We sell toys for children of six and up, in shops and online, and our robot range has no dinosaur. We want a contract maker to design and build a two-legged dinosaur robot with remote control.

1. Volume is 60,000 a year. The price is at most 12 US dollars ex works, tooling apart.
2. To suit our shelf pack it is at most 340 mm long, 150 mm wide and 270 mm high, and weighs at most 550 g.
3. On hard indoor floors it strides with legs that visibly swing. It glides forward and back at 0.15 m/s or more, and turns once round on the spot within 5 seconds. It drives on to a ramp of 3 degrees without catching.
4. It stands on a slope of 8 degrees, whichever way it faces, without falling over.
5. It plays for half an hour on one protected 3.7 V rechargeable lithium cell.
6. It charges within 3 hours from a USB-C lead, without removing the cell. Plug grips measure up to 12.35 x 6.5 mm.
7. It obeys our existing infrared handset, reacts to a hand held before its chest, plays sounds, and has lit eyes and a lit chest.
8. A child can pose arms and hands, and they stay as set.
9. A push of 20 N on a toe, or a pull of 20 N down on a claw, breaks nothing.
10. It meets EN 71-1 and EN 62115. The cell can be reached only with a tool, and the fastener stays with its cover.
11. It is glossy blue with black trim, without spraying. The pack shows its left side, so no screw heads there.

The maker should be an established toy factory with plastics moulding, die casting, stamping, soft-goods sewing, printing and final assembly. It should have regular suppliers of tooling, circuit boards, motors, cells, rubber, springs, wire and fasteners.

## Design

**Striding without lifting a foot**

I first look at real steps. Within 150 mm I can place two feet of 54 mm with a gap of 22 mm, 130 mm over all. The inner edge of each foot then lies 11 mm off the centreline. A robot that lifts one foot must first move its weight over the other, which takes driven hips and ankles. Four actuators don't fit a price of 12 dollars. So the feet stay on the floor and roll, with one motor in each, and the legs above are passive. One foot drives while the other stands, and the legs swing. Both together give a glide, and opposite directions a turn.

A free hip at 128 mm and a free knee at 91 mm would fold, so something must keep each shin upright. I hang it from the torso on rods as long as the thigh, 37 mm between centres. The worst load is the push on a toe: 20 N, 85 mm below the knee, makes 1.7 N m. One rod working against the thigh, 12 mm away, would carry 142 N. Two rods, 12 mm ahead of the thigh's pivots and 12 mm behind, carry 1.7 / 0.024 = 71 N each. Their I section in acetal buckles at π² x 2800 x 23.8 / 37² = 480 N. Their 5.5 mm pegs bend at 71 x 2.1 / 16.3 = 9 MPa. The rod eyes have 0.2 mm of play, less than hip and knee, so the rods carry the body and hold it level within about 1 degree.

The hips stop at 12 degrees each way, which moves a foot 37 x sin 12° = 7.7 mm. I estimate the centre of mass 7 mm ahead of the hip axis and 113 mm up. The drive axles are 15 mm behind the hip axis, so it lies 22 mm ahead of them. But the body stands on its thighs as on hinged posts, and would drop forward or back until both hips stop. So a rocker on a vertical pin joins the hips: as one leg goes forward the other goes back, and the body stays midway. The margin remains 22 mm, or 11 degrees. The thighs sit in recesses of the flanks, which keeps the rocker's arms to 16.3 mm.

**Grip for turning, torque for gliding**

Each foot has two rubber-tyred wheels of 24 mm on one axle and a hard acetal idler 49 mm ahead. In a turn the idlers must skid sideways while the tyres grip. Axles near the heel, 40 mm behind the hip, would be steadier, but the tyres would carry only 27 / 74 = 36 % of the weight. At 15 mm they carry 27 / 49 = 55 %. The heel then overhangs the axle by 38 mm and drops 38 x tan 3° = 2.0 mm at the foot of the ramp, so the soles stand 2.2 mm clear.

At 550 g and a friction of 0.8, one foot's tyres slip at 5.4 x 0.55 / 2 x 0.8 x 12 = 14 mN m. A size 130 brushed motor gives 0.8 mN m in steady running. Through 50:1 at an assumed 65 % that is 26 mN m, so the tyres slip before the motor labours. At that load the axle turns at about 135 rpm, or 0.17 m/s. A current limit of 0.5 A caps the axle at 44 mN m and a jammed motor at under 1 W.

Motors in the torso would need a drive across two swinging joints. I stand each motor upright in its hollow shin instead. A 9-tooth pinion on a 27-tooth crown gear turns the drive through the right angle, and stages of 12:30, 12:30 and 12:32 follow, all module 0.5. A worm would save stages but waste more of a small cell. The gears are moulded acetal on 2 mm steel pins and shafts, in one gearbox design that serves both feet. Plain journals, no encoders and only two motors all serve the price.

**Shells that hide their screws**

At 60,000 a year I injection-mould every shell. A blow-moulded body would be cheaper to tool, but it can't carry the posts, shelves and bearings inside. ABS comes out glossy, takes cement and holds thread-forming screws; polypropylene takes no common cement. The black trim is separate mouldings, since there is no spraying. Walls are mostly 2 mm. Each shell is two halves that meet on an upright plane and leave the mould sideways. At the neck's open top the two sides of the mould shut on each other. A rim that simply followed the head would lean only 1.5 degrees there, and that edge of the tool would wear and flash first. Flash is sharp, and a child's fingers reach it, so the rim leans 4 degrees. That leaves a gap under the head of 0.7 mm at front and back and about 0.25 mm at the sides. Torso and head are screwed from the right, limbs from their inner sides, and caps cover the outer hips.

Upper arm and forearm are one rigid limb with a fixed elbow. The shoulder clicks every 15 degrees on a 24-tooth wheel against an acetal leaf, and the wrist is held by a squeezed rubber ring. A pull on a claw overcomes both and reaches the shoulder stop. At the fingertips, at most 78 mm from the axis, 20 N makes 1.56 N m, or 197 N on a lug at 7.9 mm. On 3 x 2 mm of contact that is 33 MPa, the highest stress I find and not far below the 40 or so at which ABS yields.

**Light, power and wires**

The 0.5 Ah pouch cell lies in the belly behind a door with one captive screw. It charges in place at 0.26 A through a 13 x 7 mm port under the tail, and its thermistor is read meanwhile. The handset's receiver sits under a smoked polycarbonate dome on the back. The hand sensor looks through a smoked chest window, with emitter and receiver in separate black cells so that the robot doesn't see its own light.

Motor wires outside the leg would be pinched or pulled. They climb inside the shin, pass the knee with slack and enter the torso through a hollow hip shaft, which lets a 2-pin plug through. On the main board only the two motors and the two eyes share a plug type; every other lead has its own.

**Closing it up**

Each gearbox is closed and gets its wheels, then goes sideways into the outer shin half after the idler. Shin and rods are laid in the outer thigh half, and the inner half closes over them. Leg and arm go on to their torso half and are fastened from inside. The left half then takes boards, switch, speaker, rocker, dome, window and head. The right motor's lead has a loop, so it is plugged in before the right half closes. Cell and door come last. Replacing a cell takes one screw; reaching a motor means opening torso, thigh, shin and gearbox in turn, because the torso covers two of the thigh's three screws and the thigh holds the shin's halves together at the knee.

**Against the brief**

- Price: not costed; it must be, against 12 dollars at 60,000 a year, before moulds are ordered. Two motors, plain journals, shared gearboxes and tapping screws serve it.
- Size: met, at about 307 x 130 x 240 mm against 340 x 150 x 270.
- Mass: estimated at 480 g, to be weighed.
- Stride: the hips give 12 degrees each way; the look is to be tested.
- Glide: 0.17 m/s by calculation; to be tested near an empty cell.
- Turn: I estimate 3 to 4 seconds, to be tested. Where the idlers grip well it is slower and wider.
- Ramp: the heel clears by 0.2 mm by calculation. Squashed tyres could use that up, so it is to be tested; if the heel drags, the sole must be raised there.
- Slope: 11 degrees backward, 13 forward and, with the idlers 38 mm out, at least 18 sideways by calculation, to be tested.
- Play: 0.5 Ah / 0.8 A = 37 minutes, to be tested.
- Charging: 0.5 / 0.26 = 1.9 hours plus the slow finish, to be tested. The plug grip fits.
- Handset, hand sensor, lights and sound: provided, to be tested. The head shades the dome from a handset held low in front. The hand sensor's receiver faces that way, so it is of the same type as the dome's, and the controller reads the handset's code through it as well, in turn with its own emitter; its view out of its black cell is to be tested.
- Posing: the shoulder should hold 30 to 60 mN m against an arm's 5; both joints are to be tested.
- 20 N loads: by calculation the rods hold, at 71 N of 480, and so do their pegs, at 9 MPa of about 40. The shoulder stop has little in hand. Bending of the 1.5 mm arm wall under its lug is still to be worked out, and the wall thickened or ribbed if it yields. The whole path is to be tested.
- Standards: to be tested. The door opens only with a screwdriver, and its screw's 2.5 mm thread can't drop back through the door's 2.1 mm hole.
- Colour: met, as blue and black are moulded in and nothing is sprayed. The gloss needs polished moulds, which are still to be specified.
- Screw heads: none on the outer faces of the left side. Those on the inner sides of the right limbs face left too, and can be glimpsed past the left limbs. The buyer must be asked whether that will do; if not, they need plugs.

One more point stays open. There is no brake, so only gear friction stops the toy. On 8 degrees its weight turns each axle with 5.4 x sin 8° x 12 / 2 = 4.5 mN m. Whether the gears and motor hold that is to be measured; if they don't, the axles need a friction washer.

design.py (build123d, millimetres) builds the pieces and their assembly, and ends with product, the parts list, where each made piece names the folder of its shop programs. Its other words: bodies: what moves as one, the first standing still; joins: how the copies of a body hold; joints: a tree, each at 0 in the pose drawn; stops: copies that meet at the end of a range; loops: pins that close a linkage; couples: gears, screws, belts and cables; rolls: how it runs on the floor; cables: drawn only; order: each copy with the way it comes from, and how far; show: about six seconds of the product at work; along: threaded on before the wire is fixed; bends: pressed aside as the other moves; yearly: how many are made in a year; spec: the ratings, loads, sizes and flows of such a product; drives: what moves each axis. Part 1 of 3:

FILE: design.py
"""Remote-control dinosaur robot. It looks along -y, its left side is +x, and y = 0 is the hip axis.

Every shell is two halves that meet on a plane x = const and leave the mould along x. A half is drawn on +x as its
outside less its room, and mirrored where it sits on -x. Places in a side view are (y, z).
"""
import math
from functools import cache

from build123d import *


# ---------------------------------------------------------------- moulding
WALL, THIN_WALL, RIB = 2.0, 1.5, 1.3
DRAFT, SHELL_DRAFT, RIB_DRAFT = 1.0, 1.5, 0.6
SHUT_OFF = 4  # lean of faces where cavity and core shut on each other
CORNER_R, ROOT_R = WALL / 2, 0.4  # inside corners between walls, and at the roots of ribs
FAR = 42  # beyond the skin of every half
LIP_H, LIP_IN, REBATE_IN = 1.4, 1.1, 1.0  # lapped seam, measured in from the skin
UNDER = -LIP_H - 0.2  # where rooms begin
RUN = 0.25  # least play of moulded pivots other than the leg rods' eyes

# Thread-forming pan head screws 2.2 in moulded bosses
SCREW_D, SCREW_HEAD_D, SCREW_HEAD_H = 2.2, 4.2, 1.8
SCREW_L, SHORT_SCREW_L, LONG_SCREW_L = 8, 6, 16
RECESS_D = 4.8
PILOT_D, PILOT_L, CLEAR_D, POST_D, BOSS_D, BOSS_FLOOR = 1.75, 12, 2.4, 4.8, 7.4, 2.0

# ---------------------------------------------------------------- skeleton
LEG_X, ARM_X = 38, 38
HIP, KNEE, ANKLE = (0, 128), (0, 91), (16, 33)
THIGH_L = HIP[1] - KNEE[1]
SHOULDER, ELBOW, WRIST = (-50, 132), (-82, 131), (-98.5, 153.5)
HIP_SWING, SHOULDER_SWING, WRIST_SWING = 12, 45, 45  # each way
# Neck, jaw, tail and elbows are fixed
STRIDE = 5
ARM_DROP = 2.5

# ---------------------------------------------------------------- head
# y, underside, top, half width, fullness below, fullness above, height of the widest line (0 to 1)
HEAD_ROWS = [
    (-132.5, 207, 215, 2.5, 0.66, 0.6, 0.4), (-130.5, 201, 223, 8.5, 0.85, 0.66, 0.4), (-126, 199, 231, 13, 0.9, 0.7, 0.4),
    (-118, 197, 235.5, 17.5, 0.9, 0.74, 0.42), (-106, 193, 237.5, 22.5, 0.92, 0.74, 0.48), (-94, 187, 238.5, 25, 0.9, 0.74, 0.52),
    (-83, 183, 238.5, 26.5, 0.87, 0.74, 0.55), (-72, 183, 237.5, 27.5, 0.83, 0.72, 0.55), (-60, 188, 235, 27, 0.75, 0.68, 0.55),
    (-52, 196, 229, 21, 0.65, 0.62, 0.55), (-48, 205, 222, 10, 0.6, 0.6, 0.5), (-47, 211, 217, 2.5, 0.58, 0.58, 0.5)]
MOUTH = [(-136, 213.5), (-110, 211, 60), (-86, 207)]
MOUTH_W, MOUTH_DEPTH = 3.6, 1.6
JAW_LINE, JAW_LINE_W = [(-88, 207.4), (-77, 204, 9), (-70, 188)], 2.0
TEETH, TOOTH_W, TOOTH_PITCH, FIRST_TOOTH, TOOTH_H = 13, 2.1, 3.3, -129.7, 2.2
RELIEF = 0.7  # depth of panel lines, height of raised panels
CREST = [(0, -135), (5, -135), (5.5, -110), (9, -85), (10, -62), (6, -44), (0, -44)]  # from above: x, y
CREST_FROM = 224.5
NOSTRIL = [(-126, 225.5, 0.8), (-113.5, 230.5, 2), (-116.5, 235, 2)]
# Ends of grooves: a point of the rim (x, y, z), and the way out. The top of the nostril and the foot of the jaw line lean out, so that the skin keeps a blunt edge
GROOVE_ENDS, GROOVE_LEAN = [((11.4, -121, 230.5), 135), ((10, -117, 233.8), 90), ((21.2, -70, 188), -66)], 45
HEAD_SCREWS = [(-113.5, 225), (-111.5, 202), (-62, 213, 8)]  # y, z, how far the boss crosses the seam
COLLAR, COLLAR_X, COLLAR_FLANGE_X, COLLAR_Z, COLLAR_RIB = (-77, -66.5), 6, 8.5, 178.2, 2.2  # the head's foot in the neck
COLLAR_FLANGE_T = 1.8

EYE = (-72, 218)
EYE_SEAT_X, EYE_TOP_X, EYE_DRUM_D, EYE_RING_D, LENS_D = 30.2, 35, 27, 24, 14
SURROUND = [(-105, 229.6, 2.6), (-82.5, 221.5), (-83.5, 202, 11), (-57, 203, 12), (-56.5, 228, 8), (-73, 232.5, 30), (-98, 234.4, 9)]
SURROUND_T = 1.7
HORN, HORN_X = [(-67, 229), (-58, 217), (-43, 238, 0.8), (-46.5, 240, 0.8)], (23.4, 26.6)
SURROUND_PEGS, RING_PEG_R, EYE_PEG_D = [(-90, 229), (-76, 208)], 9.8, 2.0
LED_SEAT_X = 24
LENS_FLAT = 7.6  # from the axis to the flat on its flange, which leaves room for the gate's vestige

# ---------------------------------------------------------------- torso, from the tail's tip to the neck
# belly (y, z), back (y, z), half width, fullness of belly, fullness of back, place of the widest line
TORSO = (
    (174, 140, 174, 142.5, 1.2, 0.56, 0.56, 0.5), (169, 137.5, 169, 144.5, 4, 0.58, 0.58, 0.5), (150, 134, 150, 148.5, 7.5, 0.62, 0.66, 0.55),
    (105, 126, 105, 156, 13, 0.62, 0.7, 0.58), (72, 118, 72, 160.5, 18.5, 0.62, 0.7, 0.58), (52, 112, 54, 163, 25, 0.65, 0.7, 0.56),
    (28, 106.5, 34, 168, 33.5, 0.7, 0.7, 0.53), (0, 104, 12, 174, 37.5, 0.75, 0.7, 0.5), (-28, 106.5, -10, 177.5, 36, 0.76, 0.69, 0.48),
    (-54, 113, -24, 180, 31.5, 0.75, 0.66, 0.46), (-71, 130, -34, 182, 27, 0.72, 0.63, 0.44), (-76, 152, -41, 184, 21.5, 0.7, 0.63, 0.46),
    (-80, 170, -47, 188, 17, 0.68, 0.63, 0.49), (-88, 182, -52, 193, 15.5, 0.65, 0.63, 0.5), (-97, 198, -55, 204, 15, 0.64, 0.62, 0.5))
FLANK_LINE, FLANK_LINE_W = [(5, 179), (-20, 163, 50), (-39, 144), (-49, 160, 40), (-59, 187)], 4.4  # the band between two grooves
PANEL_LINE_W = 1.4
HIP_ARCH, DOME_COLLAR_D = [(-33, 116, 1), (33, 116, 1), (29.5, 159, 29), (-29.5, 159, 29)], 30  # raised rims round the hip recess and the dome
TAIL_PLATES = [(70, 81, 149), (96, 108, 148), (124, 134, 146), (145, 153, 144.5)]  # from y, to y, down to z
TAIL_WHEELS = [((104, 133), 17, 14.5), ((149, 135.5), 12, 8.5)]  # place, diameter, half width
TORSO_SCREWS = [(-60, 180), (25, 162, 6), (86, 151), (-43, 117.5, 6), (58, 131, 4)]
TAIL_SCREW, TAIL_SCREW_FLOOR = (157.5, 141.3), 1.5
HIP_RECESS = [(-30, 95), (30, 95), (21.3, 151.8, 23), (-21.3, 151.8, 23)]
HIP_FLOOR_X, HIP_RECESS_FLARE = 23.5, 20
SHOULDER_SEAT_D, SHOULDER_SEAT_X = 27, 26.6
WINDOW = [(-17, 119, 10), (17, 119, 10), (19.5, 138, 60), (17, 164, 14), (-17, 164, 14), (-19.5, 138, 60)]  # from the front: x, z
WINDOW_FLANGE, WINDOW_BACK_Y = 2.0, -55.5
WINDOW_LAND = [(-70, 164), (-63, 155, 12), (-62.7, 135, 30), (-54, 121), (-50, 121), (-50, 164)]  # blunts the edge of the flange
DOME_AT, DOME_D, DOME_TILT, DOME_RISE = (-3, 170.4), 26, -9, 4.5  # underside of its flange; centre of its ball above that
DOME_FLANGE_D, DOME_FLANGE_T = 29, 1.4

# ---------------------------------------------------------------- inside the torso, all
HIP_SHAFT_D, HIP_HUB_X, HIP_SPIGOT_D, HIP_BORE_D = 12, 17.5, 10.4, 7.6  # a 2-pin JST PH plug passes the bore
LUG_R, LUG_D, LUG_ANGLES = 12, 5.0, (125, 55)  # stop lugs round the hip
# Each leg has a rod ahead of its thigh's pivots and one behind them. The rods have less play than hip and knee, so their greased eyes
# carry the body and hold it level within 1 degree. A push of 20 N on a toe puts 71 N on each rod, which buckles at 480 N.
ROD_OFFSET, ROD_PEG_D, ROD_ROOT_D, ROD_CORE_D, ROD_X = 12, 5.5, 8, 3, (27, 30.8)
ROD_EYE_D, ROD_WEB, ROD_PLAY, ROD_LEAD = 8.6, 2.2, 0.2, 0.4  # its shank is an I as wide as its eyes
ROD_HUB, KEEPER_FORK = 1.6, 2.2  # the upper eye is so much longer, over the nose of its peg; depth of the fork that it lies in
RETAINER_X, FORK_R, FORK_W, FORK_FUNNEL, BALL_D = (14.8, 17.2), 17, 12.5, 2.4, 4.2
ROCKER_ARM, ROCKER_Z, ROCKER_D, ROCKER_PIN_D, SHELF = 16.3, (119.6, 152.4), 4.2, 3, 2
SHOULDER_SHAFT_D, SHOULDER_HUB_X, SHOULDER_FLATS = 8, 22, 5.6
SHOULDER_PLAY = 0.3  # on the diameter
SHOULDER_LUG_R, SHOULDER_LUG_W, SHOULDER_LUG_ANGLE, SHOULDER_LUG_SWEEP = 7.9, 3, -35, 13
DETENT_TEETH, DETENT_R, DETENT_DEPTH, DETENT_X, DETENT_ANGLE = 24, 7.6, 0.6, (13.9, 21.7), 45
DETENT_WEB_X = 17.2  # where the shoulder screw bears
DETENT_LEAD = (1.8, 1.3)  # a cone on the teeth lifts the strip as the wheel is pushed on: its length and its rise
STRIP_L, STRIP_T, STRIP_R, STRIP_PRELOAD = 26, 1.1, 9.0, 0.35  # the play of shaft and slots takes 0.23 of the preload; the strip rests at under 0.5 % of strain
STRIP_X = (DETENT_X[0] + RIB + 0.1, DETENT_X[1] - DETENT_LEAD[0] - 0.1)  # between the wheel's flange and its cone
# The battery bay follows the belly: its y and z are measured from BAY_AT, along a line that rises by BAY_TILT
BAY_AT, BAY_TILT = (0, 104), 10
BAY_Y, BAY_Z, CEILING_T = (2.4, 49), (3.7, 12.5), 1.6
DOOR_Y, DOOR_X, DOOR_TAPER_Y, DOOR_SCREW_Y = (2.4, 58.6), (14, 6.5), 42, 53.6
DOOR_TONGUE_W, DOOR_TONGUE_L, DOOR_TONGUE_Z, DOOR_SWING = 14, 2.8, 2.4, 12
DOOR_SCREW, DOOR_SCREW_L = (2.5, 5, 2.1, 0.4), 8  # M2.5 with the head of ISO 7045: thread, head across, head high, point
# The screw is captive: its thread is driven once through the narrower hole in the door, and its waist then turns and slides there
DOOR_WAIST_D, DOOR_WAIST_L, DOOR_HOLE_D = 1.8, 4.8, 2.1
NUT_FLATS, NUT_H, NUT_Z = 5, 2, 7.4  # ISO 4032 M2.5
CELL, CELL_Y, CELL_ROOM = (25, 37, 6), 3, 0.4  # pouch cell 602535; its front edge
SOCKET_Y, SOCKET = 44.6, (9.4, 5.6, 7)  # JST PH wire-to-wire socket for plus, thermistor and minus
SPEAKER_AT, SPEAKER_EDGE = (-21.5, 113.6), 1.1  # its front; thickness of its rim
GRILLE_SLOTS, GRILLE_PITCH = 5, 4
SWITCH_AT, SWITCH_TILT, SWITCH_SINK = (70, 117.4), 15.5, 2.5
LONG_ROOT = 14  # the shelves of cell, speaker and dome are rounded into the flank along their two long sides
BOARD_T = 1.2
MAIN_BOARD, MAIN_BOARD_X, MAIN_BOARD_HOLES = (-55, -11, 124, 165), 9, [(-49, 161), (-23, 128)]
CHEST_BOARD, CHEST_BOARD_Y, CHEST_BOARD_HOLES = (22, 129.5, 160), -63, [133, 155]  # width, from z, to z; front face; z of its screws
CHEST_STOP_X, CHEST_STOP = 4, (6, 4)  # an L rib behind each upper corner of that board takes a push on the window: its tip; its depth and height
# A black hood between chest board and window has one cell for the hand sensor's emitter and one for its receiver: x and z
HOOD_CELLS, HOOD_Z, HOOD_PEG_D, HOOD_HOLE_D = [(-8.2, -3.6), (-2, 6.2)], (137.6, 144.6), 1.2, 1.4
# The cell stays in the robot and is charged through a USB-C socket under the tail. Places are measured from PORT_AT, along the belly.
PORT_AT, PORT_TILT, PORT = (86.5, 121.5), 13.5, (13, 7)  # passes the grip of a USB-C plug, 12.35 x 6.5
CHARGE_BOARD, CHARGE_BOARD_X, CHARGE_BOARD_HOLES = (-8, 24, 2.7, 22.7), 2.8, [(-4.5, 19.2), (20.5, 19.2)]
DOME_BOARD_D, DOME_KEY_D, DOME_NOTCH_D = 24, 2.2, 2.5
MAIN_BOARD_REST = (-15.3, -14, 154, 159)  # a rib behind its free corner
# Sockets on the boards: x, y, turn, pitch. Pitch 2.5 is JST EH, 2 JST PH, 1.5 JST ZH, 1.25 Molex PicoBlade.
# Only the two motors and the two eyes share a plug: each other lead of the main board has a series or a number of ways of its own.
SOCKETS = {"cell": (-17, -16.5, 0, 2.5), "left motor": (-18, -8, 90, 2), "right motor": (-18, 1, 90, 2), "switch": (-2, -17.5, 0, 1.25), "speaker": (9, -17.5, 0, 1.5),
           "left eye": (7, 17.5, 0, 1.25), "right eye": (0, 17.5, 0, 1.25), "chest": (19, 0, 90, 1.25), "dome": (-14, 17.5, 0, 1.25)}
CHEST_SOCKET, DOME_SOCKET, CHARGE_SOCKET, SOCKET_H = (0, 3.2, 0, 1.25), (0, -6, 0, 1.25), (-3, 7, 0, 1.25), {2.5: 6, 2: 6, 1.5: 4.5, 1.25: 4.2}

# ---------------------------------------------------------------- arm, x from its seam
FOREARM = (
    (-73.5, 112.8, -76, 112.2, 1.3, 0.56, 0.56, 0.5), (-70, 116, -81, 114.2, 6, 0.6, 0.6, 0.5), (-69.5, 125, -88, 120.5, 8.5, 0.64, 0.64, 0.5),
    (-76.5, 137, -94, 131.5, 9, 0.64, 0.64, 0.5), (-86, 148, -99.5, 143.5, 7.5, 0.66, 0.66, 0.5), (-94, 156, -102.5, 152.5, 5.5, 0.66, 0.66, 0.5))
UPPER_ARM = [(-52, 122), (-52, 141), (-78, 131.5), (-78, 122.5)]
SHOULDER_BLOCK, ARM_BLEND = [(-59, 122, 5), (-41, 121, 8), (-40, 143, 9), (-60, 144, 6)], 2
SHOULDER_RIB = [(-61, 136.4), (-39, 138.5)]  # carries the top of the upper arm on through the block
UPPER_ARM_HALF, SHOULDER_HALF = {"outer": 3.4, "inner": 6}, {"outer": 5.4, "inner": 11}
UPPER_ARM_BEVEL, SHOULDER_BEVEL = {"outer": 2.4, "inner": 1.4}, {"outer": 3.6, "inner": 1.8}
WRIST_R, WRIST_HALF, WRIST_PIN_D = 4.7, 3.2, 4.8
FRICTION_RING, RING_SQUEEZE = (5, 1), 0.22  # O-ring
HAND = [(5.4, -5.4, 5.3), (5.4, 5.4, 5.3), (-14, 5.5), (-14, -5, 1)]  # from the wrist
FINGERS = [(-11.5, 6.2, 1), (-18, 5.6, 3), (-22.3, 0.5, 4), (-23.3, -9, 0.8), (-19.3, -9, 0.8), (-16.5, -3), (-11.5, -2, 1)]
HAND_HALF, FINGER_HALF, KNUCKLE = 6.4, (7.0, 4.2), (-9.5, 1)
HAND_PEG = (-20.2, -3.6)

# ---------------------------------------------------------------- leg, x from its seam
THIGH = [(-19, 91), (19.5, 91), (22.6, 150, 21.5), (-22.4, 150, 21.5)]
THIGH_HALF, THIGH_BEVEL = {"outer": 16.5, "inner": 14}, {"outer": 4.5, "inner": 2}  # the inner face is upright and does not lean out toward the hip
THIGH_SCREWS = [(0, 112), (0, 142)]
KNEE_RING_D, KNEE_RING_H, KNEE_BUTTON_R = 20, 2.2, 6
CAP_D, CAP_H = 33, 4.5
CAP_SINK = 3.6  # its post stands so deep in the thigh
TONGUE, TONGUE_HALF = [(-15.5, 82), (15, 82), (15.5, 95, 3), (4, 100.5, 6), (-4, 100.5, 6), (-15.5, 95, 3)], 7
WIRE_WAY, WIRE_WAY_HALF = (-7.8, -3.8, 92, 104), 2.2  # through the top of the tongue
# z, front, back, half width, bevel, fullness of the back, place of the widest line
SHIN_ROWS = [(22, -7, 38, 19.5, 5, 0.7, 0.5), (36, -10, 38, 20.5, 5.5, 0.7, 0.5), (48, -12.5, 37, 20.5, 5.5, 0.72, 0.5), (60, -15, 33, 19.5, 5.5, 0.74, 0.5),
             (72, -18, 26, 18, 5.5, 0.76, 0.5), (82, -21.5, 19, 18, 5, 0.78, 0.5), (91, -25.5, 14, 18.5, 4.5, 0.8, 0.5)]
SHIN_CUT = [(-30, 53), (2, 36), (2, 18), (45, 18), (45, 84), (10, 86.4), (-19.5, 86.5), (-30, 77.5)]
CALF_LINE = [(21, 71), (16.5, 63, 12), (13.5, 46)]
SHIN_RIBS, SHIN_RIB_Z, SHIN_RIB_PITCH, SHIN_RIB_X = 5, 49, 6.6, 12
SHIN_RIB = [(0, -1.4), (0.2, 1.3), (5.2, 0.7), (5.4, -1.4)]  # its section: height, and how far it stands proud
FOOT_ROWS = [(-45, 6, 17, 3, 0.75, 0.6, 0.35), (-42.5, 1, 24, 12.5, 0.85, 0.6, 0.32), (-34, -3, 29.5, 21.5, 0.9, 0.6, 0.3), (-22, -4, 33, 26, 0.92, 0.6, 0.28),
             (-8, -4, 36, 27, 0.92, 0.62, 0.28), (10, -4, 36.5, 26, 0.92, 0.66, 0.28), (32, -4, 34, 23.5, 0.92, 0.74, 0.3), (45, -4, 24, 20, 0.92, 0.8, 0.36),
             (51, -3, 17, 15, 0.9, 0.8, 0.4), (53, 0, 12, 3, 0.8, 0.7, 0.45)]
SOLE_Z = 2.2  # the heel clears the foot of a ramp of 3 degrees
INSTEP, INSTEP_HALF = [(-24, 26), (8, 26), (8, 47), (-15.5, 46, 7)], 13
TOES, TOES_HALF, MIDDLE_TOE_HALF = [(-54, 3, 0.6), (-36, 3), (-36, 18.5), (-44, 17.5, 4), (-54, 4.6, 0.6)], 13, 4.5
FOOT_BAND_HALF, HEEL_BAND = 10, [(37, 9), (60, 9), (60, 40), (37, 40)]
HEEL_LINE = [(50, 18), (22, 14.5, 10), (8, 14, 10), (-4, 20, 10), (-17, 22.5, 14), (-29, 18)]
WELT_LINE = [(47, 6.5), (22, 6.5, 2), (18.5, 10.3, 2), (8.5, 10.3, 2), (5.5, 6, 2), (-3, 6, 2), (-5.5, 3.5)]
ANKLE_D, ANKLE_X, ANKLE_SEAT_X, ANKLE_NOTCHES = 25, 24, 19, 12
HEEL_SCREW = (44.5, 13)
SHIN_SCREWS = [(-33, 17), (-8.5, 50), HEEL_SCREW, (29, 58)]

# ---------------------------------------------------------------- foot drive, all
WHEEL_D, HUB_D, WHEEL_X, TREAD_RIDGES, TYRE_STRETCH = 24, 20, (9.8, 15.8), 24, 0.2
# The axles lie close behind the centre of mass, so that the tyres carry most of the weight and the idlers skid sideways in a turn
AXLE, WHEELBASE, IDLER_D, IDLER_W = (15, WHEEL_D / 2), 49, 12, 14
WHEEL_WINDOW, IDLER_WINDOW, WHEEL_ROOM = 21, 12, 0.8  # openings in the sole, which widen toward the seam; room beside what rolls
IDLER = (AXLE[0] - WHEELBASE, IDLER_D / 2)
AXLE_CHAMFER, BORE_LEAD = 0.3, 0.2
PIN_D, GEAR_PIN_L, IDLER_PIN_L, RUNNING_BORE, PRESS_BORE, GEAR_HUB_D = 2, 16, 24, 2.15, 1.95, 3.8
MODULE, SHIFT, BACKLASH = 0.5, 0.3, 0.05
MOTOR_TEETH, CROWN_TEETH, PINION_TEETH, WHEEL_TEETH = 9, 27, 12, {"second": 30, "third": 30, "output": 32}
SHAFT_ANGLES = {"third": 70, "second": 178, "crown": 90}  # where each shaft lies from the one that it drives
GEAR_X = {"crown": (-1.0, 4.1), "second": (-3.7, 1.4), "third": (-6.8, -1.4), "output": (-6.5, 0)}  # end to end; each has a flat face for its gates
FACE_X = {"second": (-0.5, 1.4), "third": (-3.4, -1.4), "output": (-6.5, -4.1)}  # the teeth of the large wheels
CROWN_R, CROWN_X = (6.6, 7.7), (2.0, 3.1, 4.1)  # teeth from and to; their tips, their roots, the back of the disc
MOTOR_D, MOTOR_FLATS, MOTOR_L, MOTOR_BOSS_D, MOTOR_SHAFT_L, MOTOR_STANDOFF = 20.1, 15.1, 25, 6.1, 9, 13.6  # size 130
MOTOR_TAB = 6.6  # its terminals, from its axis
CASE = [(-2.1, 72, 1), (-2.1, 16, 4), (9.5, 3.1, 8), (23.5, 3.1, 8), (28.5, 27, 8), (18.5, 38, 3), (18.5, 72, 1)]  # its room
CASE_CORNER_R = THIN_WALL / 2  # between its floor and its walls
CASE_HALF, CASE_SCREWS, CASE_PEGS, CASE_PEG_D = 7.8, [((-0.7, 7.6), 42), ((23.2, 46), 180)], [(1.5, 22), (8, 62)], 3.4

# ---------------------------------------------------------------- loudspeaker and slide switch, as sold
SPEAKER_D = 28  # outside diameter
SPEAKER_H = 5  # depth over all
SPEAKER_RIM = 2  # width of the gasket on the rim
SPEAKER_RIM_H = 0.6  # gasket thickness
SPEAKER_TRAY = 2.6  # basket depth, rim to floor
SPEAKER_FLOOR = 22  # diameter of the basket's floor
SPEAKER_CUP = 13.5  # magnet cup diameter
SPEAKER_VENT = 2.2  # vents in the floor
SLIDE_SWITCH_L = 11.6  # body length along the travel
SLIDE_SWITCH_W = 4  # body width
SLIDE_SWITCH_H = 5  # body height, along the lever
SLIDE_SWITCH_LEVER = 4  # how far the lever stands out
SLIDE_SWITCH_LEVER_X = 2.5  # lever size along the travel
SLIDE_SWITCH_LEVER_Y = 2  # lever size across
SLIDE_SWITCH_TRAVEL = 2.5  # travel from one position to the next
SLIDE_SWITCH_PITCH = 2.5  # of its three pins

HEAD = tuple((y, z0, y, z1, *rest) for y, z0, z1, *rest in HEAD_ROWS)
FOOT = tuple((y, z0, y, z1, *rest) for y, z0, z1, *rest in FOOT_ROWS)
SHIN = tuple((y0, z, y1, z, *rest) for z, y0, y1, *rest in SHIN_ROWS)


# ---------------------------------------------------------------- shapes that every shell is drawn with
def faired(stations, count):
    """Stations at even steps, on curves through the given ones that never overshoot them."""
    steps = [math.dist(a[:5], b[:5]) for a, b in zip(stations, stations[1:])]
    rates = [[(v - u) / h for u, v in zip(a, b)] for a, b, h in zip(stations, stations[1:], steps)]
    slopes = [rates[0], *([2 * p * q / (p + q) if p * q > 0 else 0 for p, q in zip(a, b)] for a, b in zip(rates, rates[1:])), rates[-1]]
    out = []
    for i in range(count):
        s, k = i * sum(steps) / (count - 1), 0
        while k < len(steps) - 1 and s > steps[k]:
            s, k = s - steps[k], k + 1
        t, h = s / steps[k], steps[k]
        out.append([(1 + 2 * t) * (1 - t) ** 2 * a + t * (1 - t) ** 2 * h * p + t * t * (3 - 2 * t) * b + t * t * (t - 1) * h * q
                    for a, b, p, q in zip(stations[k], stations[k + 1], slopes[k], slopes[k + 1])])
    return out


def inset(stations, depth, draft=SHELL_DRAFT):
    """The stations moved in by depth, square to the surface, each with the draft that its two ends need."""
    rows = [(Vector(0, *s[0:2]), Vector(0, *s[2:4]), s[4]) for s in stations]
    out = []
    for k, ((a, b, half), (*_, full_a, full_b, mid)) in enumerate(zip(rows, stations)):
        (a0, b0, h0), (a1, b1, h1) = rows[max(k - 1, 0)], rows[min(k + 1, len(rows) - 1)]
        across = (b - a).normalized()
        inward = [Vector(1, 0, 0).cross(run).normalized() for run in (a1 - a0, b1 - b0)]
        inward = [n * math.copysign(1, way * n.dot(across)) for n, way in zip(inward, (1, -1))]
        run = (a1 - a0) * (1 - mid) + (b1 - b0) * mid
        run -= across * run.dot(across)
        swell = (h1 - h0) / run.length
        shift = (inward[0] * (1 - mid) + inward[1] * mid).dot(run.normalized()) * depth
        half += swell * shift - depth * math.hypot(1, swell)
        a, b = a + inward[0] * depth, b + inward[1] * depth
        if half > 0.8 and (b - a).dot(across) > 2:
            out.append((a, b, half, full_a, full_b, mid, [math.tan(math.radians(draft)) / max(abs(n.dot(across)), 0.3) for n in inward]))
    return out


def rounded_section(a, b, half, full_a, full_b, mid, lean, start):
    """Half a section from a over the widest line to b. Fullness 0.55 is an ellipse, 1 nearly square."""
    up, across, ridge = Vector(1, 0, 0), (b - a).normalized(), a + (b - a) * mid
    ends = [[end + (up + across * slope) * x for x in (start, full * half)] for end, slope, full in ((a, lean[0], full_a), (b, -lean[1], full_b))]
    crown = [ridge + (end - ridge) * min(full, 0.92) + up * half for end, full in ((a, full_a), (b, full_b))]
    return Edge.make_bspline([*ends[0], *crown, *ends[1][::-1]], [0, 0, 0, 0, 0.5, 0.5, 1, 1, 1, 1], 3)


def bevelled_section(a, b, half, bevel, full_b, mid, lean, start):
    """Half a section with a flat front at a, a bevel, a flat side and a round back at b."""
    up, across, deep = Vector(1, 0, 0), (b - a).normalized(), (b - a).length
    front = [(x, lean[0] * x) for x in (start, half / 3, half - bevel - 1, half - bevel)]
    side = [(half - bevel + 0.7, 1.4), (half - 0.7, bevel), (half, bevel + 0.8), (half, bevel + 2), (half, deep * mid), (half, deep * (mid + (1 - mid) * full_b))]
    back = [(x, deep - lean[1] * x) for x in (full_b * half, start)]
    return Edge.make_bspline([a + up * x + across * v for x, v in front + side + back], [0, 0, 0, *range(10), 9, 9, 9], 3)


@cache
def hull(stations, depth=0.0, draft=SHELL_DRAFT):
    """The half of a sculpted body on +x, depth under its skin. Skins end on the seam; rooms run on past it."""
    end = 0 if depth <= LIP_IN else UNDER
    section = bevelled_section if stations is SHIN else rounded_section
    curves = [section(*row, end - 0.4) for row in inset(faired(stations, 2 * len(stations) + 2), depth, draft)]
    with BuildPart() as body:
        add(Solid.make_loft([Wire([curve, Edge.make_line(curve @ 1, curve @ 0)]) for curve in curves]))
        split(bisect_by=Plane.YZ.offset(end))
    return body.part


def outline(corners, x=0.0, grow=0.0):
    """A side view through corners (y, z) or (y, z, radius) at x, grown all round."""
    points = [Vector(x, *c[:2]) for c in corners]
    sense = math.copysign(1, sum(p.cross(q).X for p, q in zip(points, points[1:] + points[:1])))
    runs = []
    for k, (corner, point) in enumerate(zip(corners, points)):
        into, out = (point - points[k - 1]).normalized(), (points[(k + 1) % len(points)] - point).normalized()
        normals = [way.cross(Vector(sense, 0, 0)) for way in (into, out)]
        point += (normals[0] + normals[1]) * (grow / (1 + into.dot(out)))
        radius = max(corner[2] + grow * math.copysign(1, sense * into.cross(out).X), 0.05) if len(corner) > 2 else 0
        turn = math.radians(into.get_angle(out)) / 2
        middle = point + (out - into).normalized() * radius * (1 / math.cos(turn) - 1) if radius else point
        runs.append((point - into * radius * math.tan(turn), middle, point + out * radius * math.tan(turn), radius))
    edges = []
    for (start, middle, end, radius), following in zip(runs, runs[1:] + runs[:1]):
        if radius:
            edges.append(Edge.make_three_point_arc(start, middle, end))
        edges.append(Edge.make_line(end, following[0]))
    return Wire(edges)


def prism(corners, x0, x1, draft=DRAFT, grow=0.0):
    """A side view drawn from x0, where it has its size, to x1; it narrows by the draft, or widens if that is negative."""
    return Solid.make_loft([outline(corners, x0, grow), outline(corners, x1, grow - abs(x1 - x0) * math.tan(math.radians(draft)))], ruled=True)


def peg(at, d, x0, x1, draft=DRAFT):
    """A round boss or hole along x at (y, z), d across at x0, narrowing toward x1 by the draft."""
    plane = Plane((x0, *at[:2]), x_dir=(0, 0.6, 0.8), z_dir=(math.copysign(1, x1 - x0), 0, 0))
    if not draft:
        return Solid.make_cylinder(d / 2, abs(x1 - x0), plane)
    return Solid.make_cone(d / 2, d / 2 - abs(x1 - x0) * math.tan(math.radians(draft)), abs(x1 - x0), plane)


def bevelled(corners, x0, x1, bevel, grow=0.0):
    """A drafted prism from x0 to x1 whose far edge is bevelled."""
    lean = (x1 - bevel - x0) * math.tan(math.radians(DRAFT))
    return Solid.make_loft([outline(corners, x0, grow), outline(corners, x1 - bevel, grow - lean), outline(corners, x1, grow - lean - bevel)], ruled=True)


def blended(solid, radius):
    """A bevelled prism with both edges of its bevel rounded."""
    return solid.fillet(radius, [e for e in solid.edges().filter_by(Plane.YZ) if e.center().X > 0.5])


def round_ended(solid, radius):
    """A prism whose face at its least x has rounded edges."""
    return solid.fillet(radius, solid.faces().sort_by(Axis.X)[0].edges())


def rooted(room, standing, radius=ROOT_R, least=0):
    """A room less a wall or rib that stands in it, with round roots where that meets the shell over the least length or more."""
    rest = room - standing
    return rest.fillet(radius, [e for e in new_edges(room, standing, combined=rest) if e.center().X > 1 and e.length > least])


def box(y0, y1, z0, z1, radius=None):
    return [(y, z, radius) if radius else (y, z) for y, z in ((y0, z0), (y1, z0), (y1, z1), (y0, z1))]


def strip(path, width, aside=0.0):
    """The corners of a band of that width along a path of (y, z) or (y, z, radius), or so far beside it."""
    points, sides = [Vector(0, *p[:2]) for p in path], ([], [])
    for k, point in enumerate(points):
        into = (point - points[k - 1] if k else points[1] - point).normalized()
        out = (points[k + 1] - point).normalized() if k < len(points) - 1 else into
        for side, way in zip(sides, (aside + width / 2, aside - width / 2)):
            p = point + Vector(1, 0, 0).cross(into + out) * (way / (1 + into.dot(out)))
            side.append((p.Y, p.Z, *(r - way * math.copysign(1, into.cross(out).X) for r in path[k][2:])))
    return sides[0] + sides[1][::-1]


def polar(at, radius, angle):
    """The (y, z) that lies radius from at, angle above +y."""
    return at[0] + radius * math.cos(math.radians(angle)), at[1] + radius * math.sin(math.radians(angle))


def turned(profile, at):
    """A profile of (x, radius) revolved about the line along x through (y, z)."""
    return Solid.revolve(Face(Wire.make_polygon([(x, at[0] + 0.6 * r, at[1] + 0.8 * r) for x, r in profile])), 360, Axis((0, *at), (1, 0, 0)))


def pilot(at, mouth, bottom, d=PILOT_D):
    """The hole that a screw forms its thread in, or that takes a peg, with a lead-in at its mouth."""
    way, r = math.copysign(1, bottom - mouth), d / 2
    narrow = r - abs(bottom - mouth) * math.tan(math.radians(RIB_DRAFT))
    return turned([(mouth - 0.3 * way, 0), (mouth - 0.3 * way, r + 0.45), (mouth + 0.3 * way, r), (bottom, narrow), (bottom, 0)], at[:2])


def rib(y0, y1, z0, z1, x0=0.0):
    """A rib that runs from x0 out to the wall."""
    return prism(box(y0, y1, z0, z1), x0, FAR, -RIB_DRAFT)


def upright(y, d, z0, z1):
    """A round hole along z that the two halves share."""
    return Solid.make_cylinder(d / 2, z1 - z0, Plane((0, y, z0), x_dir=(-1, 0, 0), z_dir=(0, 0, 1)))


def from_above(corners, z0, z1):
    """A plan through corners (x, y), drawn from z0 to z1."""
    return Solid.extrude(Face(Wire.make_polygon([(x, y, z0) for x, y in corners])), (0, 0, z1 - z0))


def tilted(corners, origin, angle):
    """Corners that are measured from origin, along a line that rises by angle."""
    return [(*polar(polar(origin, c[0], angle), c[1], angle + 90), *c[2:]) for c in corners]


def swing(at, angle):
    """A turn about the line along x through (y, z)."""
    return Pos(0, *at) * Rot(angle, 0, 0) * Pos(0, -at[0], -at[1])


def arc_slot(centre, radius, middle, sweep, width, x0, x1):
    """A curved slot or lug with round ends, which runs sweep degrees each way from middle."""
    with BuildPart() as slot:
        with BuildSketch(Plane.YZ.offset(x0)):
            SlotArc(Edge.make_three_point_arc(*(polar(centre, radius, middle + a) for a in (-sweep, 0, sweep))), width)
        extrude(amount=x1 - x0)
    return slot.part


def reach(body, at):
    """How far along x a body reaches at (y, z)."""
    return max(point.X for point, _ in body.find_intersection_points(Axis((0, *at[:2]), (1, 0, 0))))


def seam_plate(stations, depth, x0, x1):
    face = hull(stations, depth).faces().filter_by(Plane.YZ).sort_by(Axis.X)[0]
    return Solid.extrude(Pos(x0 - face.center().X, 0, 0) * face, (x1 - x0, 0, 0))


def lip(stations, zones):
    """Stock for the lip of a lapped seam; the room leaves its rim standing."""
    return [seam_plate(stations, LIP_IN, -LIP_H, 0) & prism(zone, -5, 5, 0) for zone in zones]


def rebate(stations, zones):
    """The step in the other half that takes the lip."""
    band = seam_plate(stations, REBATE_IN, -1, LIP_H + 0.1) - seam_plate(stations, WALL + 0.4, -2, 2)
    return [band & prism(zone, -5, 5, 0, grow=0.3) for zone in zones]


def crossing(place):
    return place[2] if len(place) > 2 else 0


def with_recesses(outside, places, floor=BOSS_FLOOR):
    """The half that the screws go into, with the recesses for their heads."""
    with BuildPart() as half:
        add([outside, *(peg(at, BOSS_D + 1.5, -crossing(at), 0.5, 0) for at in places if crossing(at))])
        add([peg(at, RECESS_D, floor - crossing(at), FAR, -RIB_DRAFT) for at in places], mode=Mode.SUBTRACT)
    return half.part


def with_bosses(room, places, floor=BOSS_FLOOR):
    """The room of that half, less the bosses round the recesses."""
    with BuildPart() as half:
        add([room, *(peg(at, BOSS_D + 3, -crossing(at) - 1, 1, 0) for at in places if crossing(at))])
        add([peg(at, BOSS_D, -crossing(at), FAR, -RIB_DRAFT) for at in places], mode=Mode.SUBTRACT)
        add([peg(at, CLEAR_D, -crossing(at) - 0.5, floor - crossing(at) + 0.5, 0) for at in places])
    return half.part


def with_posts(room, places, skin, d=POST_D):
    """The room of the other half, less the posts, with their pilot holes."""
    with BuildPart() as half:
        add(room)
        add([peg(at, d, crossing(at), FAR, -RIB_DRAFT) for at in places], mode=Mode.SUBTRACT)
        add([pilot(at, crossing(at), min(reach(skin, at) - WALL - 0.5, crossing(at) + PILOT_L)) for at in places])
    return half.part


@cache
def hollowed(form, *which):
    """The piece that a form (outside, room) stands for."""
    outside, room = form(*which)
    with BuildPart() as piece:
        add(outside)
        add(room, mode=Mode.SUBTRACT)
    return piece.part


def mirrored(part):
    with BuildPart() as piece:
        add(part)
        mirror(about=Plane.YZ, mode=Mode.REPLACE)
    return piece.part


# ---------------------------------------------------------------- head
HEAD_LAP = [box(-140, -40, 219, 245), box(-127, -84, 175, 204), box(-62, -40, 185, 208)]


@cache
def head_skin():
    with BuildPart() as mouth:
        add(prism(strip(MOUTH, MOUTH_W), -1, FAR, -DRAFT))
        add(hull(HEAD, MOUTH_DEPTH), mode=Mode.SUBTRACT)
        teeth = [prism(box(y, y + TOOTH_W, 200, 220), -2, FAR) for y in (FIRST_TOOTH + k * TOOTH_PITCH for k in range(TEETH))]
        teeth.append(from_above([(-2, -136), (TOOTH_W, -136), (TOOTH_W, -130), (-2, -130)], 200, 220))  # the front pair
        gum = prism(strip([(y, z + MOUTH_W - TOOTH_H, *r) for y, z, *r in MOUTH], MOUTH_W), -2, FAR)
        add([hull(HEAD, RELIEF) & (tooth & gum) for tooth in teeth], mode=Mode.SUBTRACT)
    with BuildPart() as lines:
        add(prism(strip(JAW_LINE, JAW_LINE_W), 8, FAR, -DRAFT))
        add(prism(NOSTRIL, 7, FAR, -3))
        for (x, *at), way in GROOVE_ENDS:
            add(prism(tilted(box(-3, 12, -10, 10), at, way), x - 3, x + 3, GROOVE_LEAN), mode=Mode.SUBTRACT)
        add(hull(HEAD, RELIEF + 0.2), mode=Mode.SUBTRACT)
    with BuildPart() as crest:
        add(hull(HEAD, -RELIEF))
        add(from_above([(x or -1, y) for x, y in CREST], 215, 245), mode=Mode.INTERSECT)
        add(prism(box(-140, -40, CREST_FROM, 250), -1, FAR, 5), mode=Mode.INTERSECT)
    with BuildPart() as skin:
        add(hull(HEAD))
        add(crest.part)
        add(mouth.part, mode=Mode.SUBTRACT)
        add(lines.part, mode=Mode.SUBTRACT)
        add(prism(box(*COLLAR, COLLAR_Z - 1, 186), 0, COLLAR_X))
        add(prism(box(COLLAR[0] - 0.4, COLLAR[1] + 0.4, COLLAR_Z - COLLAR_FLANGE_T, COLLAR_Z), 0, COLLAR_FLANGE_X))
        add([peg(at, EYE_PEG_D + 0.1, reach(hull(HEAD), at) - 3 * WALL, FAR, -RIB_DRAFT) - hull(HEAD, WALL + 1) for at in SURROUND_PEGS], mode=Mode.SUBTRACT)
    return skin.part


@cache
def head_room():
    with BuildPart() as room:
        add(hull(HEAD, WALL))
        add(prism(strip(MOUTH, MOUTH_W + 2.4), 0, FAR, -DRAFT, grow=0.1) - hull(HEAD, WALL + 1.2), mode=Mode.SUBTRACT)  # behind the mouth
        add(peg(EYE, 7, LED_SEAT_X, FAR, -DRAFT), mode=Mode.SUBTRACT)
        add(peg(EYE, 3.1, LED_SEAT_X - 1, FAR, 0))  # takes a 3 mm LED
        add(prism(box(COLLAR[0] + THIN_WALL, COLLAR[1] - THIN_WALL, 170, 190), -1, COLLAR_X - THIN_WALL, SHUT_OFF))  # way for the eye wires
    return room.part


@cache
def head_form(side):
    if side == "left":
        return head_skin().fuse(*lip(HEAD, HEAD_LAP)), with_posts(head_room(), HEAD_SCREWS, hull(HEAD))
    return with_recesses(head_skin(), HEAD_SCREWS), with_bosses(head_room(), HEAD_SCREWS).fuse(*rebate(HEAD, HEAD_LAP))


def make_head_left():
    return hollowed(head_form, "left")


def make_head_right():
    return mirrored(hollowed(head_form, "right"))


SURROUND_FROM = 10  # its mould parts here, and steps up under the horn


def under_horn():
    return prism(tilted(box(0.4, 60, -16, 19), polar(EYE, EYE_DRUM_D / 2 + 0.8, 40), 40), 0, HORN_X[0], 3)


@cache
def surround_form():
    with BuildPart() as outside:
        add(prism(SURROUND, SURROUND_FROM, FAR, 2, grow=0.5))
        add(hull(HEAD, -SURROUND_T), mode=Mode.INTERSECT)
        add(peg(EYE, EYE_DRUM_D + 1.4, SURROUND_FROM, EYE_SEAT_X, 2))
        add(prism(HORN, SURROUND_FROM, HORN_X[1], 2, grow=0.5))
        add([peg(polar(EYE, RING_PEG_R, a), EYE_PEG_D + 0.1, EYE_SEAT_X - 1.2, FAR, 0) for a in (0, 180)], mode=Mode.SUBTRACT)
    with BuildPart() as room:
        add(hull(HEAD, -0.1))
        add(under_horn())
        add(peg(EYE, EYE_DRUM_D - 2.6, SURROUND_FROM, EYE_SEAT_X - 2.2, 2))
        add(peg(EYE, LENS_D - 3, SURROUND_FROM, FAR))
        add([peg(at, EYE_PEG_D, reach(hull(HEAD), at) - WALL - 0.6, FAR, 0) for at in SURROUND_PEGS], mode=Mode.SUBTRACT)
    return outside.part, room.part


def make_eye_surround_left():
    return hollowed(surround_form)


def make_eye_surround_right():
    return mirrored(hollowed(surround_form))


def make_eye_ring():
    """Stands on x = 0, on the drum of the surround."""
    r, top, lens = EYE_RING_D / 2, EYE_TOP_X - EYE_SEAT_X, LENS_D / 2 + 0.1
    with BuildPart() as ring:
        add(turned([(0, lens + 1.4), (0, r + 0.4), (1.6, r + 0.3), (1.6, r - 0.6), (top - 0.5, r - 0.8), (top, r - 1.3), (top, r - 2.4), (top - 1.4, r - 3),
                    (top - 1.4, lens + 0.9), (top - 0.8, lens + 0.6), (top - 0.8, lens), (1.2, lens + 0.05), (1.2, lens + 1.4)], (0, 0)))
        add([peg(polar((0, 0), RING_PEG_R, a), EYE_PEG_D, -1.1, 0.5, 0) for a in (0, 180)])
    return ring.part


def make_eye_lens():
    r, top = LENS_D / 2, EYE_TOP_X - EYE_SEAT_X
    with BuildPart() as lens:
        with BuildSketch(Plane.XY):
            with BuildLine():
                Polyline((top - 2.6, r - 1.4), (0, r - 1.3), (0, r + 1.3), (1.15, r + 1.3), (1.15, r), (top - 1.4, r - 0.05))
                TangentArc((top, 0), (top - 1.4, r - 0.05), tangent=(0, 1))
                Line((top, 0), (top - 1.5, 0))
                TangentArc((top - 1.5, 0), (top - 2.6, r - 1.4), tangent=(0, 1))
            make_face()
        revolve(axis=Axis.X)
        split(bisect_by=Plane.XY.offset(LENS_FLAT), keep=Keep.BOTTOM)
    return lens.part


# ---------------------------------------------------------------- torso
TORSO_LAP = [box(16, 90, 150, 180), box(-46, -20, 172, 186), box(-95, -70, 168, 178), box(-52, -34, 100, 113), box(116, 138, 120, 136)]
ROD_ANGLES = {"front": 180, "rear": 0}
ROD_TOPS, ROD_FEET = ([polar(pivot, ROD_OFFSET, angle) for angle in ROD_ANGLES.values()] for pivot in (HIP, KNEE))
LUGS = [polar(HIP, LUG_R, angle) for angle in LUG_ANGLES]
STRIP_AT = polar(SHOULDER, STRIP_R, DETENT_ANGLE)
DOME_PLACE = Pos(0, *DOME_AT) * Rot(DOME_TILT, 0, 0)
BAY_PLACE = Pos(0, *BAY_AT) * Rot(BAY_TILT, 0, 0)


def window_prism(grow, lean=DRAFT):
    """The chest window's outline, drawn back into the chest."""
    return Plane((0, -90, 0), x_dir=(0, 1, 0), z_dir=(0, 0, 1)) * prism(WINDOW, 0, 90 + WINDOW_BACK_Y, -lean, grow=grow - 0.35)


def door_plan(grow=0.0):
    """The half of the battery door on +x, from above."""
    return [(DOOR_X[0] + grow, DOOR_Y[0] - grow), (DOOR_X[0] + grow, DOOR_TAPER_Y + grow / 4), (DOOR_X[1] + 0.7 * grow, DOOR_Y[1] + grow)]


@cache
def torso_skin():
    with BuildPart() as plates:
        add([prism(box(y0, y1, z, 170, 1), -1, FAR, 2) for y0, y1, z in TAIL_PLATES])
        add([prism(HIP_ARCH, HIP_FLOOR_X - WALL, FAR, 2), DOME_PLACE * upright(0, DOME_COLLAR_D, -3, 15)])
        add(hull(TORSO, -RELIEF), mode=Mode.INTERSECT)
    with BuildPart() as skin:
        add(hull(TORSO))
        add([prism(strip(FLANK_LINE, PANEL_LINE_W, way * FLANK_LINE_W / 2), 8, FAR, -RIB_DRAFT) - hull(TORSO, RELIEF) for way in (1, -1)], mode=Mode.SUBTRACT)
        add(plates.part)
        for at, d, half in TAIL_WHEELS:
            r = d / 2
            add(turned([(0, 0), (0, r), (half - 1, r - 0.3), (half, r - 1.2), (half, r - 2.2), (half - 0.9, r - 2.6), (half - 0.9, r - 3.4), (half - 0.3, r - 4), (half - 0.3, 0)], at))
        add(round_ended(prism(HIP_RECESS, HIP_FLOOR_X, FAR, -HIP_RECESS_FLARE), CORNER_R), mode=Mode.SUBTRACT)
        add(peg(SHOULDER, SHOULDER_SEAT_D, SHOULDER_SEAT_X, FAR, -10), mode=Mode.SUBTRACT)
        r, root, shoulder, tip = ROD_PEG_D / 2, ROD_ROOT_D / 2, ROD_X[0] - 0.2, ROD_X[1] + ROD_HUB - 0.2
        add([turned([(HIP_FLOOR_X - 1, 0), (HIP_FLOOR_X - 1, root), (shoulder, root - 0.05), (shoulder, r + ROD_LEAD), (shoulder + ROD_LEAD, r), (ROD_X[1], r - 0.03), (tip, r - 1.3), (tip, 0)], at)
             for at in ROD_TOPS])
    return skin.part


def battery_bay():
    """Its ceiling with the front wall, its other ribs, and what is cut from them and from the belly."""
    (front, back), (floor, ceiling), cell_end = BAY_Y, BAY_Z, CELL_Y + CELL[1] + CELL_ROOM
    top, end, cove = ceiling + CEILING_T, back + RIB + 0.2, back - CORNER_R - 0.5
    ribs = [
        prism([(front - RIB, floor + 0.9), (front, floor + 0.9), (front, ceiling, CORNER_R), (end, ceiling), (end, top), (front - RIB, top)], 0, FAR, -RIB_DRAFT),
        prism([(back, -1), (back + RIB, -1), (back + RIB, ceiling + 0.5), (cove, ceiling + 0.5), (cove, ceiling), (back, ceiling, CORNER_R)], 0, FAR, -RIB_DRAFT),
        rib(back + 0.5, DOOR_Y[1] + 1, -1.5, NUT_Z + NUT_H + 1.5),  # houses the nut
        *(rib(y, y + RIB, -1, ceiling + 0.5, CELL[0] / 2 + CELL_ROOM) for y in (10, 30)),  # beside the cell
        rib(cell_end, cell_end + RIB, floor + 0.4, ceiling + 0.5, 7.5)]
    openings = [
        from_above([(-1, DOOR_Y[0] - 0.4), *door_plan(0.2), (-1, DOOR_Y[1] + 0.35)], -6, floor + 0.1),
        prism(box(DOOR_Y[0] - DOOR_TONGUE_L - 0.4, DOOR_Y[0] + 1, DOOR_TONGUE_Z - 0.1, floor + 0.7), -1, DOOR_TONGUE_W / 2 + 0.2, RIB_DRAFT),
        prism(box(SOCKET_Y - SOCKET[1] / 2 - 0.1, SOCKET_Y + SOCKET[1] / 2 + 0.1, ceiling - 1, ceiling + 3), -1, SOCKET[0] / 2 + 0.1, RIB_DRAFT),
        prism(box(DOOR_SCREW_Y - NUT_FLATS / 2 - 0.1, DOOR_SCREW_Y + NUT_FLATS / 2 + 0.1, NUT_Z - 0.1, NUT_Z + NUT_H + 0.1), -1, 3, RIB_DRAFT),
        prism(box(DOOR_SCREW_Y - 2, DOOR_SCREW_Y + 2, NUT_Z + 0.1, NUT_Z + NUT_H - 0.1), -1, DOOR_X[0] - 1, RIB_DRAFT),
        upright(DOOR_SCREW_Y, 2.8, floor - 1, NUT_Z + NUT_H + 3)]
    return [BAY_PLACE * solid for solid in ribs], [BAY_PLACE * solid for solid in openings]

@cache
def torso_room():
    (bay_ceiling, *bay_ribs), bay_openings = battery_bay()
    hip_sweep = HIP_SWING - math.degrees(RUN / LUG_R)  # the slots' ends are the stops
    shoulder_sweep = SHOULDER_SWING + SHOULDER_LUG_SWEEP - math.degrees(RUN / SHOULDER_LUG_R)
    end, back = SLIDE_SWITCH_L / 2 + 0.15, SWITCH_SINK + SLIDE_SWITCH_H + 0.15
    deep, high = CHEST_STOP
    chest_stop = (CHEST_BOARD_Y + BOARD_T + 0.15, CHEST_BOARD[2] - high / 2)
    with BuildPart() as room:
        add(rooted(hull(TORSO, WALL), round_ended(prism(HIP_RECESS, HIP_FLOOR_X - WALL, FAR, -HIP_RECESS_FLARE, grow=0.7 * WALL), CORNER_R + WALL), CORNER_R))
        shelves = [
            bay_ceiling,
            rib(SPEAKER_AT[0] - SPEAKER_D / 2 - 2, SPEAKER_AT[0] + SPEAKER_D / 2 + 2, SPEAKER_AT[1] - 1.2, SPEAKER_AT[1] + SPEAKER_EDGE + 1.2),
            prism(tilted(box(-16, 16, -RIB - 0.1, -0.1), DOME_AT, DOME_TILT), 0, FAR, -RIB_DRAFT)]  # carries the dome
        for shelf in shelves:
            add(rooted(room.part, shelf, least=LONG_ROOT), mode=Mode.REPLACE)
        add([peg(at, d - 2 * WALL, UNDER, half - WALL - 0.4) for at, d, half in TAIL_WHEELS])
        add(peg(SHOULDER, SHOULDER_SEAT_D + 1.7 * WALL, SHOULDER_SEAT_X - WALL, FAR, -10), mode=Mode.SUBTRACT)
        standing = [
            peg(HIP, HIP_SHAFT_D + 2 * RUN + 3.4, HIP_HUB_X, FAR, -DRAFT),
            *(peg(at, ROD_ROOT_D + 1, HIP_HUB_X + 0.5, FAR, -DRAFT) for at in ROD_TOPS),  # back the rods' pegs
            peg(SHOULDER, SHOULDER_SHAFT_D + SHOULDER_PLAY + 3.4, SHOULDER_HUB_X, FAR, -DRAFT),
            rib(-95, -61, COLLAR_Z + 0.15, COLLAR_Z + 0.15 + COLLAR_RIB),  # holds the head
            rib(-7, 7, ROCKER_Z[1] + 0.2, ROCKER_Z[1] + 0.2 + SHELF), rib(-4.5, 3.5, ROCKER_Z[0] - 0.2 - SHELF, ROCKER_Z[0] - 0.2),  # carry the rocker
            *bay_ribs,
            rib(WINDOW_BACK_Y + 0.15, WINDOW_BACK_Y + 0.15 + RIB, 112, 122),  # behind the window
            prism(tilted([(0, 0), (deep, 0), (deep, RIB), (RIB, RIB, CORNER_R), (RIB, high), (0, high)], chest_stop, 0), CHEST_STOP_X, FAR, -RIB_DRAFT),  # behind the chest board
            *(prism(tilted([(way * u, w) for u, w in [(end, 1), (end + RIB, 1), (end + RIB, back + RIB), (end - 2, back + RIB), (end - 2, back), (end, back)]],
                           SWITCH_AT, SWITCH_TILT), 0, FAR, -RIB_DRAFT) for way in (1, -1)),  # cradle of the switch
            prism(tilted(box(-RIB / 2, RIB / 2, 1, back - 1), SWITCH_AT, SWITCH_TILT), SLIDE_SWITCH_W / 2 + 0.15, FAR, -RIB_DRAFT),
            *(prism(tilted(box(*sorted((way * (STRIP_L / 2 - 2), way * (STRIP_L / 2 + 1.4))), -1.9, 1.9), STRIP_AT, DETENT_ANGLE - 90), STRIP_X[0], FAR, -RIB_DRAFT) for way in (1, -1))]
        add(standing, mode=Mode.SUBTRACT)
        add([
            peg(HIP, HIP_SHAFT_D + 2 * RUN + 0.15, HIP_HUB_X - 1, HIP_FLOOR_X + 1, RIB_DRAFT),
            *(arc_slot(HIP, LUG_R, angle, hip_sweep, LUG_D + 2 * RUN, HIP_FLOOR_X - WALL - 0.5, HIP_FLOOR_X + 1) for angle in LUG_ANGLES),
            *(peg(at, ROD_CORE_D, HIP_HUB_X, ROD_X[0] - 2) for at in ROD_TOPS),
            peg(SHOULDER, SHOULDER_SHAFT_D + SHOULDER_PLAY + 0.05, SHOULDER_HUB_X - 1, SHOULDER_SEAT_X + 1, RIB_DRAFT),
            arc_slot(SHOULDER, SHOULDER_LUG_R, SHOULDER_LUG_ANGLE, shoulder_sweep, SHOULDER_LUG_W + 2 * RUN, SHOULDER_SEAT_X - WALL - 0.5, SHOULDER_SEAT_X + 1),
            prism(tilted(box(-STRIP_L / 2 - 0.15, STRIP_L / 2 + 0.15, -STRIP_T / 2 - 0.08, STRIP_T / 2 + 0.08), STRIP_AT, DETENT_ANGLE - 90), DETENT_X[0], STRIP_X[1] + 0.2, 0),
            prism(box(COLLAR[0] - 0.15, COLLAR[1] + 0.15, COLLAR_Z - 1, COLLAR_Z + 3), -1, COLLAR_X + 0.15, RIB_DRAFT),
            DOME_PLACE * upright(0, DOME_BOARD_D - 3, -3, 0.5), DOME_PLACE * upright(0, DOME_D + 0.3, 0.7, 15),
            prism(tilted(box(DOME_BOARD_D / 2 - 3, DOME_BOARD_D / 2 + DOME_KEY_D, -3, 0.5), DOME_AT, DOME_TILT), -1, DOME_KEY_D / 2 + 0.15, RIB_DRAFT),
            upright(0, ROCKER_PIN_D + RUN, ROCKER_Z[0] - SHELF - 1.6, ROCKER_Z[1] + SHELF + 1),
            *bay_openings,
            upright(SPEAKER_AT[0], SPEAKER_D + 0.3, SPEAKER_AT[1] - 0.05, SPEAKER_AT[1] + SPEAKER_EDGE + 0.1), upright(SPEAKER_AT[0], SPEAKER_D - 3, SPEAKER_AT[1] - 1.6, SPEAKER_AT[1] + 4),
            *(prism(box(y - 0.9, y + 0.9, 100, SPEAKER_AT[1] - 2.5), -1, 9) for y in (SPEAKER_AT[0] + (k - (GRILLE_SLOTS - 1) / 2) * GRILLE_PITCH for k in range(GRILLE_SLOTS))),
            prism(tilted(box(-3, 3, -2, 3), SWITCH_AT, SWITCH_TILT), -1, 1.5),
            prism(tilted(box(-PORT[0] / 2, PORT[0] / 2, -2, 4), PORT_AT, PORT_TILT), -1, PORT[1] / 2)])
        add(window_prism(0.15) - hull(TORSO, WALL + 1.4))
        add(hull(HEAD, -0.7, SHUT_OFF))  # the neck ends under the head; its rim leans, as cavity and core shut on each other there
    return room.part


@cache
def torso_form(side):
    if side == "left":
        with BuildPart() as room:
            add(with_posts(torso_room(), [*TORSO_SCREWS, (*MAIN_BOARD_HOLES[0], MAIN_BOARD_X),
                                          *((*at, CHARGE_BOARD_X) for at in tilted(CHARGE_BOARD_HOLES, PORT_AT, PORT_TILT))], hull(TORSO)))
            add([peg(TAIL_SCREW, POST_D + 3, 0, FAR, -RIB_DRAFT), peg(MAIN_BOARD_HOLES[1], POST_D, MAIN_BOARD_X, FAR, -RIB_DRAFT), rib(*MAIN_BOARD_REST, MAIN_BOARD_X)], mode=Mode.SUBTRACT)
            add([pilot(TAIL_SCREW, 0, SHORT_SCREW_L - TAIL_SCREW_FLOOR + 0.6), pilot(MAIN_BOARD_HOLES[1], MAIN_BOARD_X, MAIN_BOARD_X + PILOT_L)])
        return torso_skin().fuse(*lip(TORSO, TORSO_LAP)), room.part
    outside = with_recesses(with_recesses(torso_skin(), TORSO_SCREWS), [TAIL_SCREW], TAIL_SCREW_FLOOR)
    return outside, with_bosses(with_bosses(torso_room(), TORSO_SCREWS), [TAIL_SCREW], TAIL_SCREW_FLOOR).fuse(*rebate(TORSO, TORSO_LAP))


def make_torso_left():
    return hollowed(torso_form, "left")


def make_torso_right():
    return mirrored(hollowed(torso_form, "right"))


@cache
def chest(depth):
    """The front of the torso, both sides, depth under its skin."""
    with BuildPart() as both:
        add(hull(TORSO, depth))
        add(prism(box(-100, WINDOW_BACK_Y + 3, 105, 175), 0, FAR, 0), mode=Mode.INTERSECT)
        mirror(about=Plane.YZ)
    return both.part


@cache
def window_form():
    def post(z, d, y0, y1, draft):
        return Plane((0, 0, z), x_dir=(0, 1, 0), z_dir=(0, 0, 1)) * peg((0, 0), d, y0, y1, draft)

    with BuildPart() as outside:
        add(chest(0) & window_prism(0))
        add(chest(WALL + 0.1) & window_prism(WINDOW_FLANGE))
    with BuildPart() as room:
        add(chest(WALL + THIN_WALL))
        add([chest(WALL) & window_prism(-WALL), prism(WINDOW_LAND, -FAR, FAR, 0)])
        add([post(z, POST_D, CHEST_BOARD_Y, -90, -DRAFT) for z in CHEST_BOARD_HOLES], mode=Mode.SUBTRACT)
        add([post(z, PILOT_D, CHEST_BOARD_Y + 0.3, CHEST_BOARD_Y - SHORT_SCREW_L + BOARD_T - 0.7, RIB_DRAFT) for z in CHEST_BOARD_HOLES])
    return outside.part, room.part


def make_chest_window():
    return hollowed(window_form)


HOOD_PEGS = [((HOOD_CELLS[0][1] + HOOD_CELLS[1][0]) / 2, z) for z in (HOOD_Z[0] - RIB / 2, HOOD_Z[1] + RIB / 2)]


def make_sensor_hood():
    """It stands on the chest board and ends on the window, so that the receiver sees only light that has left the robot."""
    board, depth = Plane((0, CHEST_BOARD_Y, 0), x_dir=(0, 1, 0), z_dir=(0, 0, 1)), 15

    def from_front(corners):
        return [(-x, *rest) for x, *rest in corners]

    with BuildPart() as hood:
        add(board * prism(from_front(box(HOOD_CELLS[0][0], HOOD_CELLS[1][1], *HOOD_Z, 0.5)), 0, -depth, RIB_DRAFT, grow=RIB))
        add(chest(WALL + 0.1), mode=Mode.INTERSECT)
        add([board * prism(from_front(box(*cell, *HOOD_Z, 0.5)), 1, -depth, -RIB_DRAFT) for cell in HOOD_CELLS], mode=Mode.SUBTRACT)
        r = HOOD_PEG_D / 2
        add([board * turned([(-0.5, 0), (-0.5, r), (BOARD_T, r), (BOARD_T + 0.3, r - 0.2), (BOARD_T + 0.3, 0)], at) for at in from_front(HOOD_PEGS)])
    return hood.part
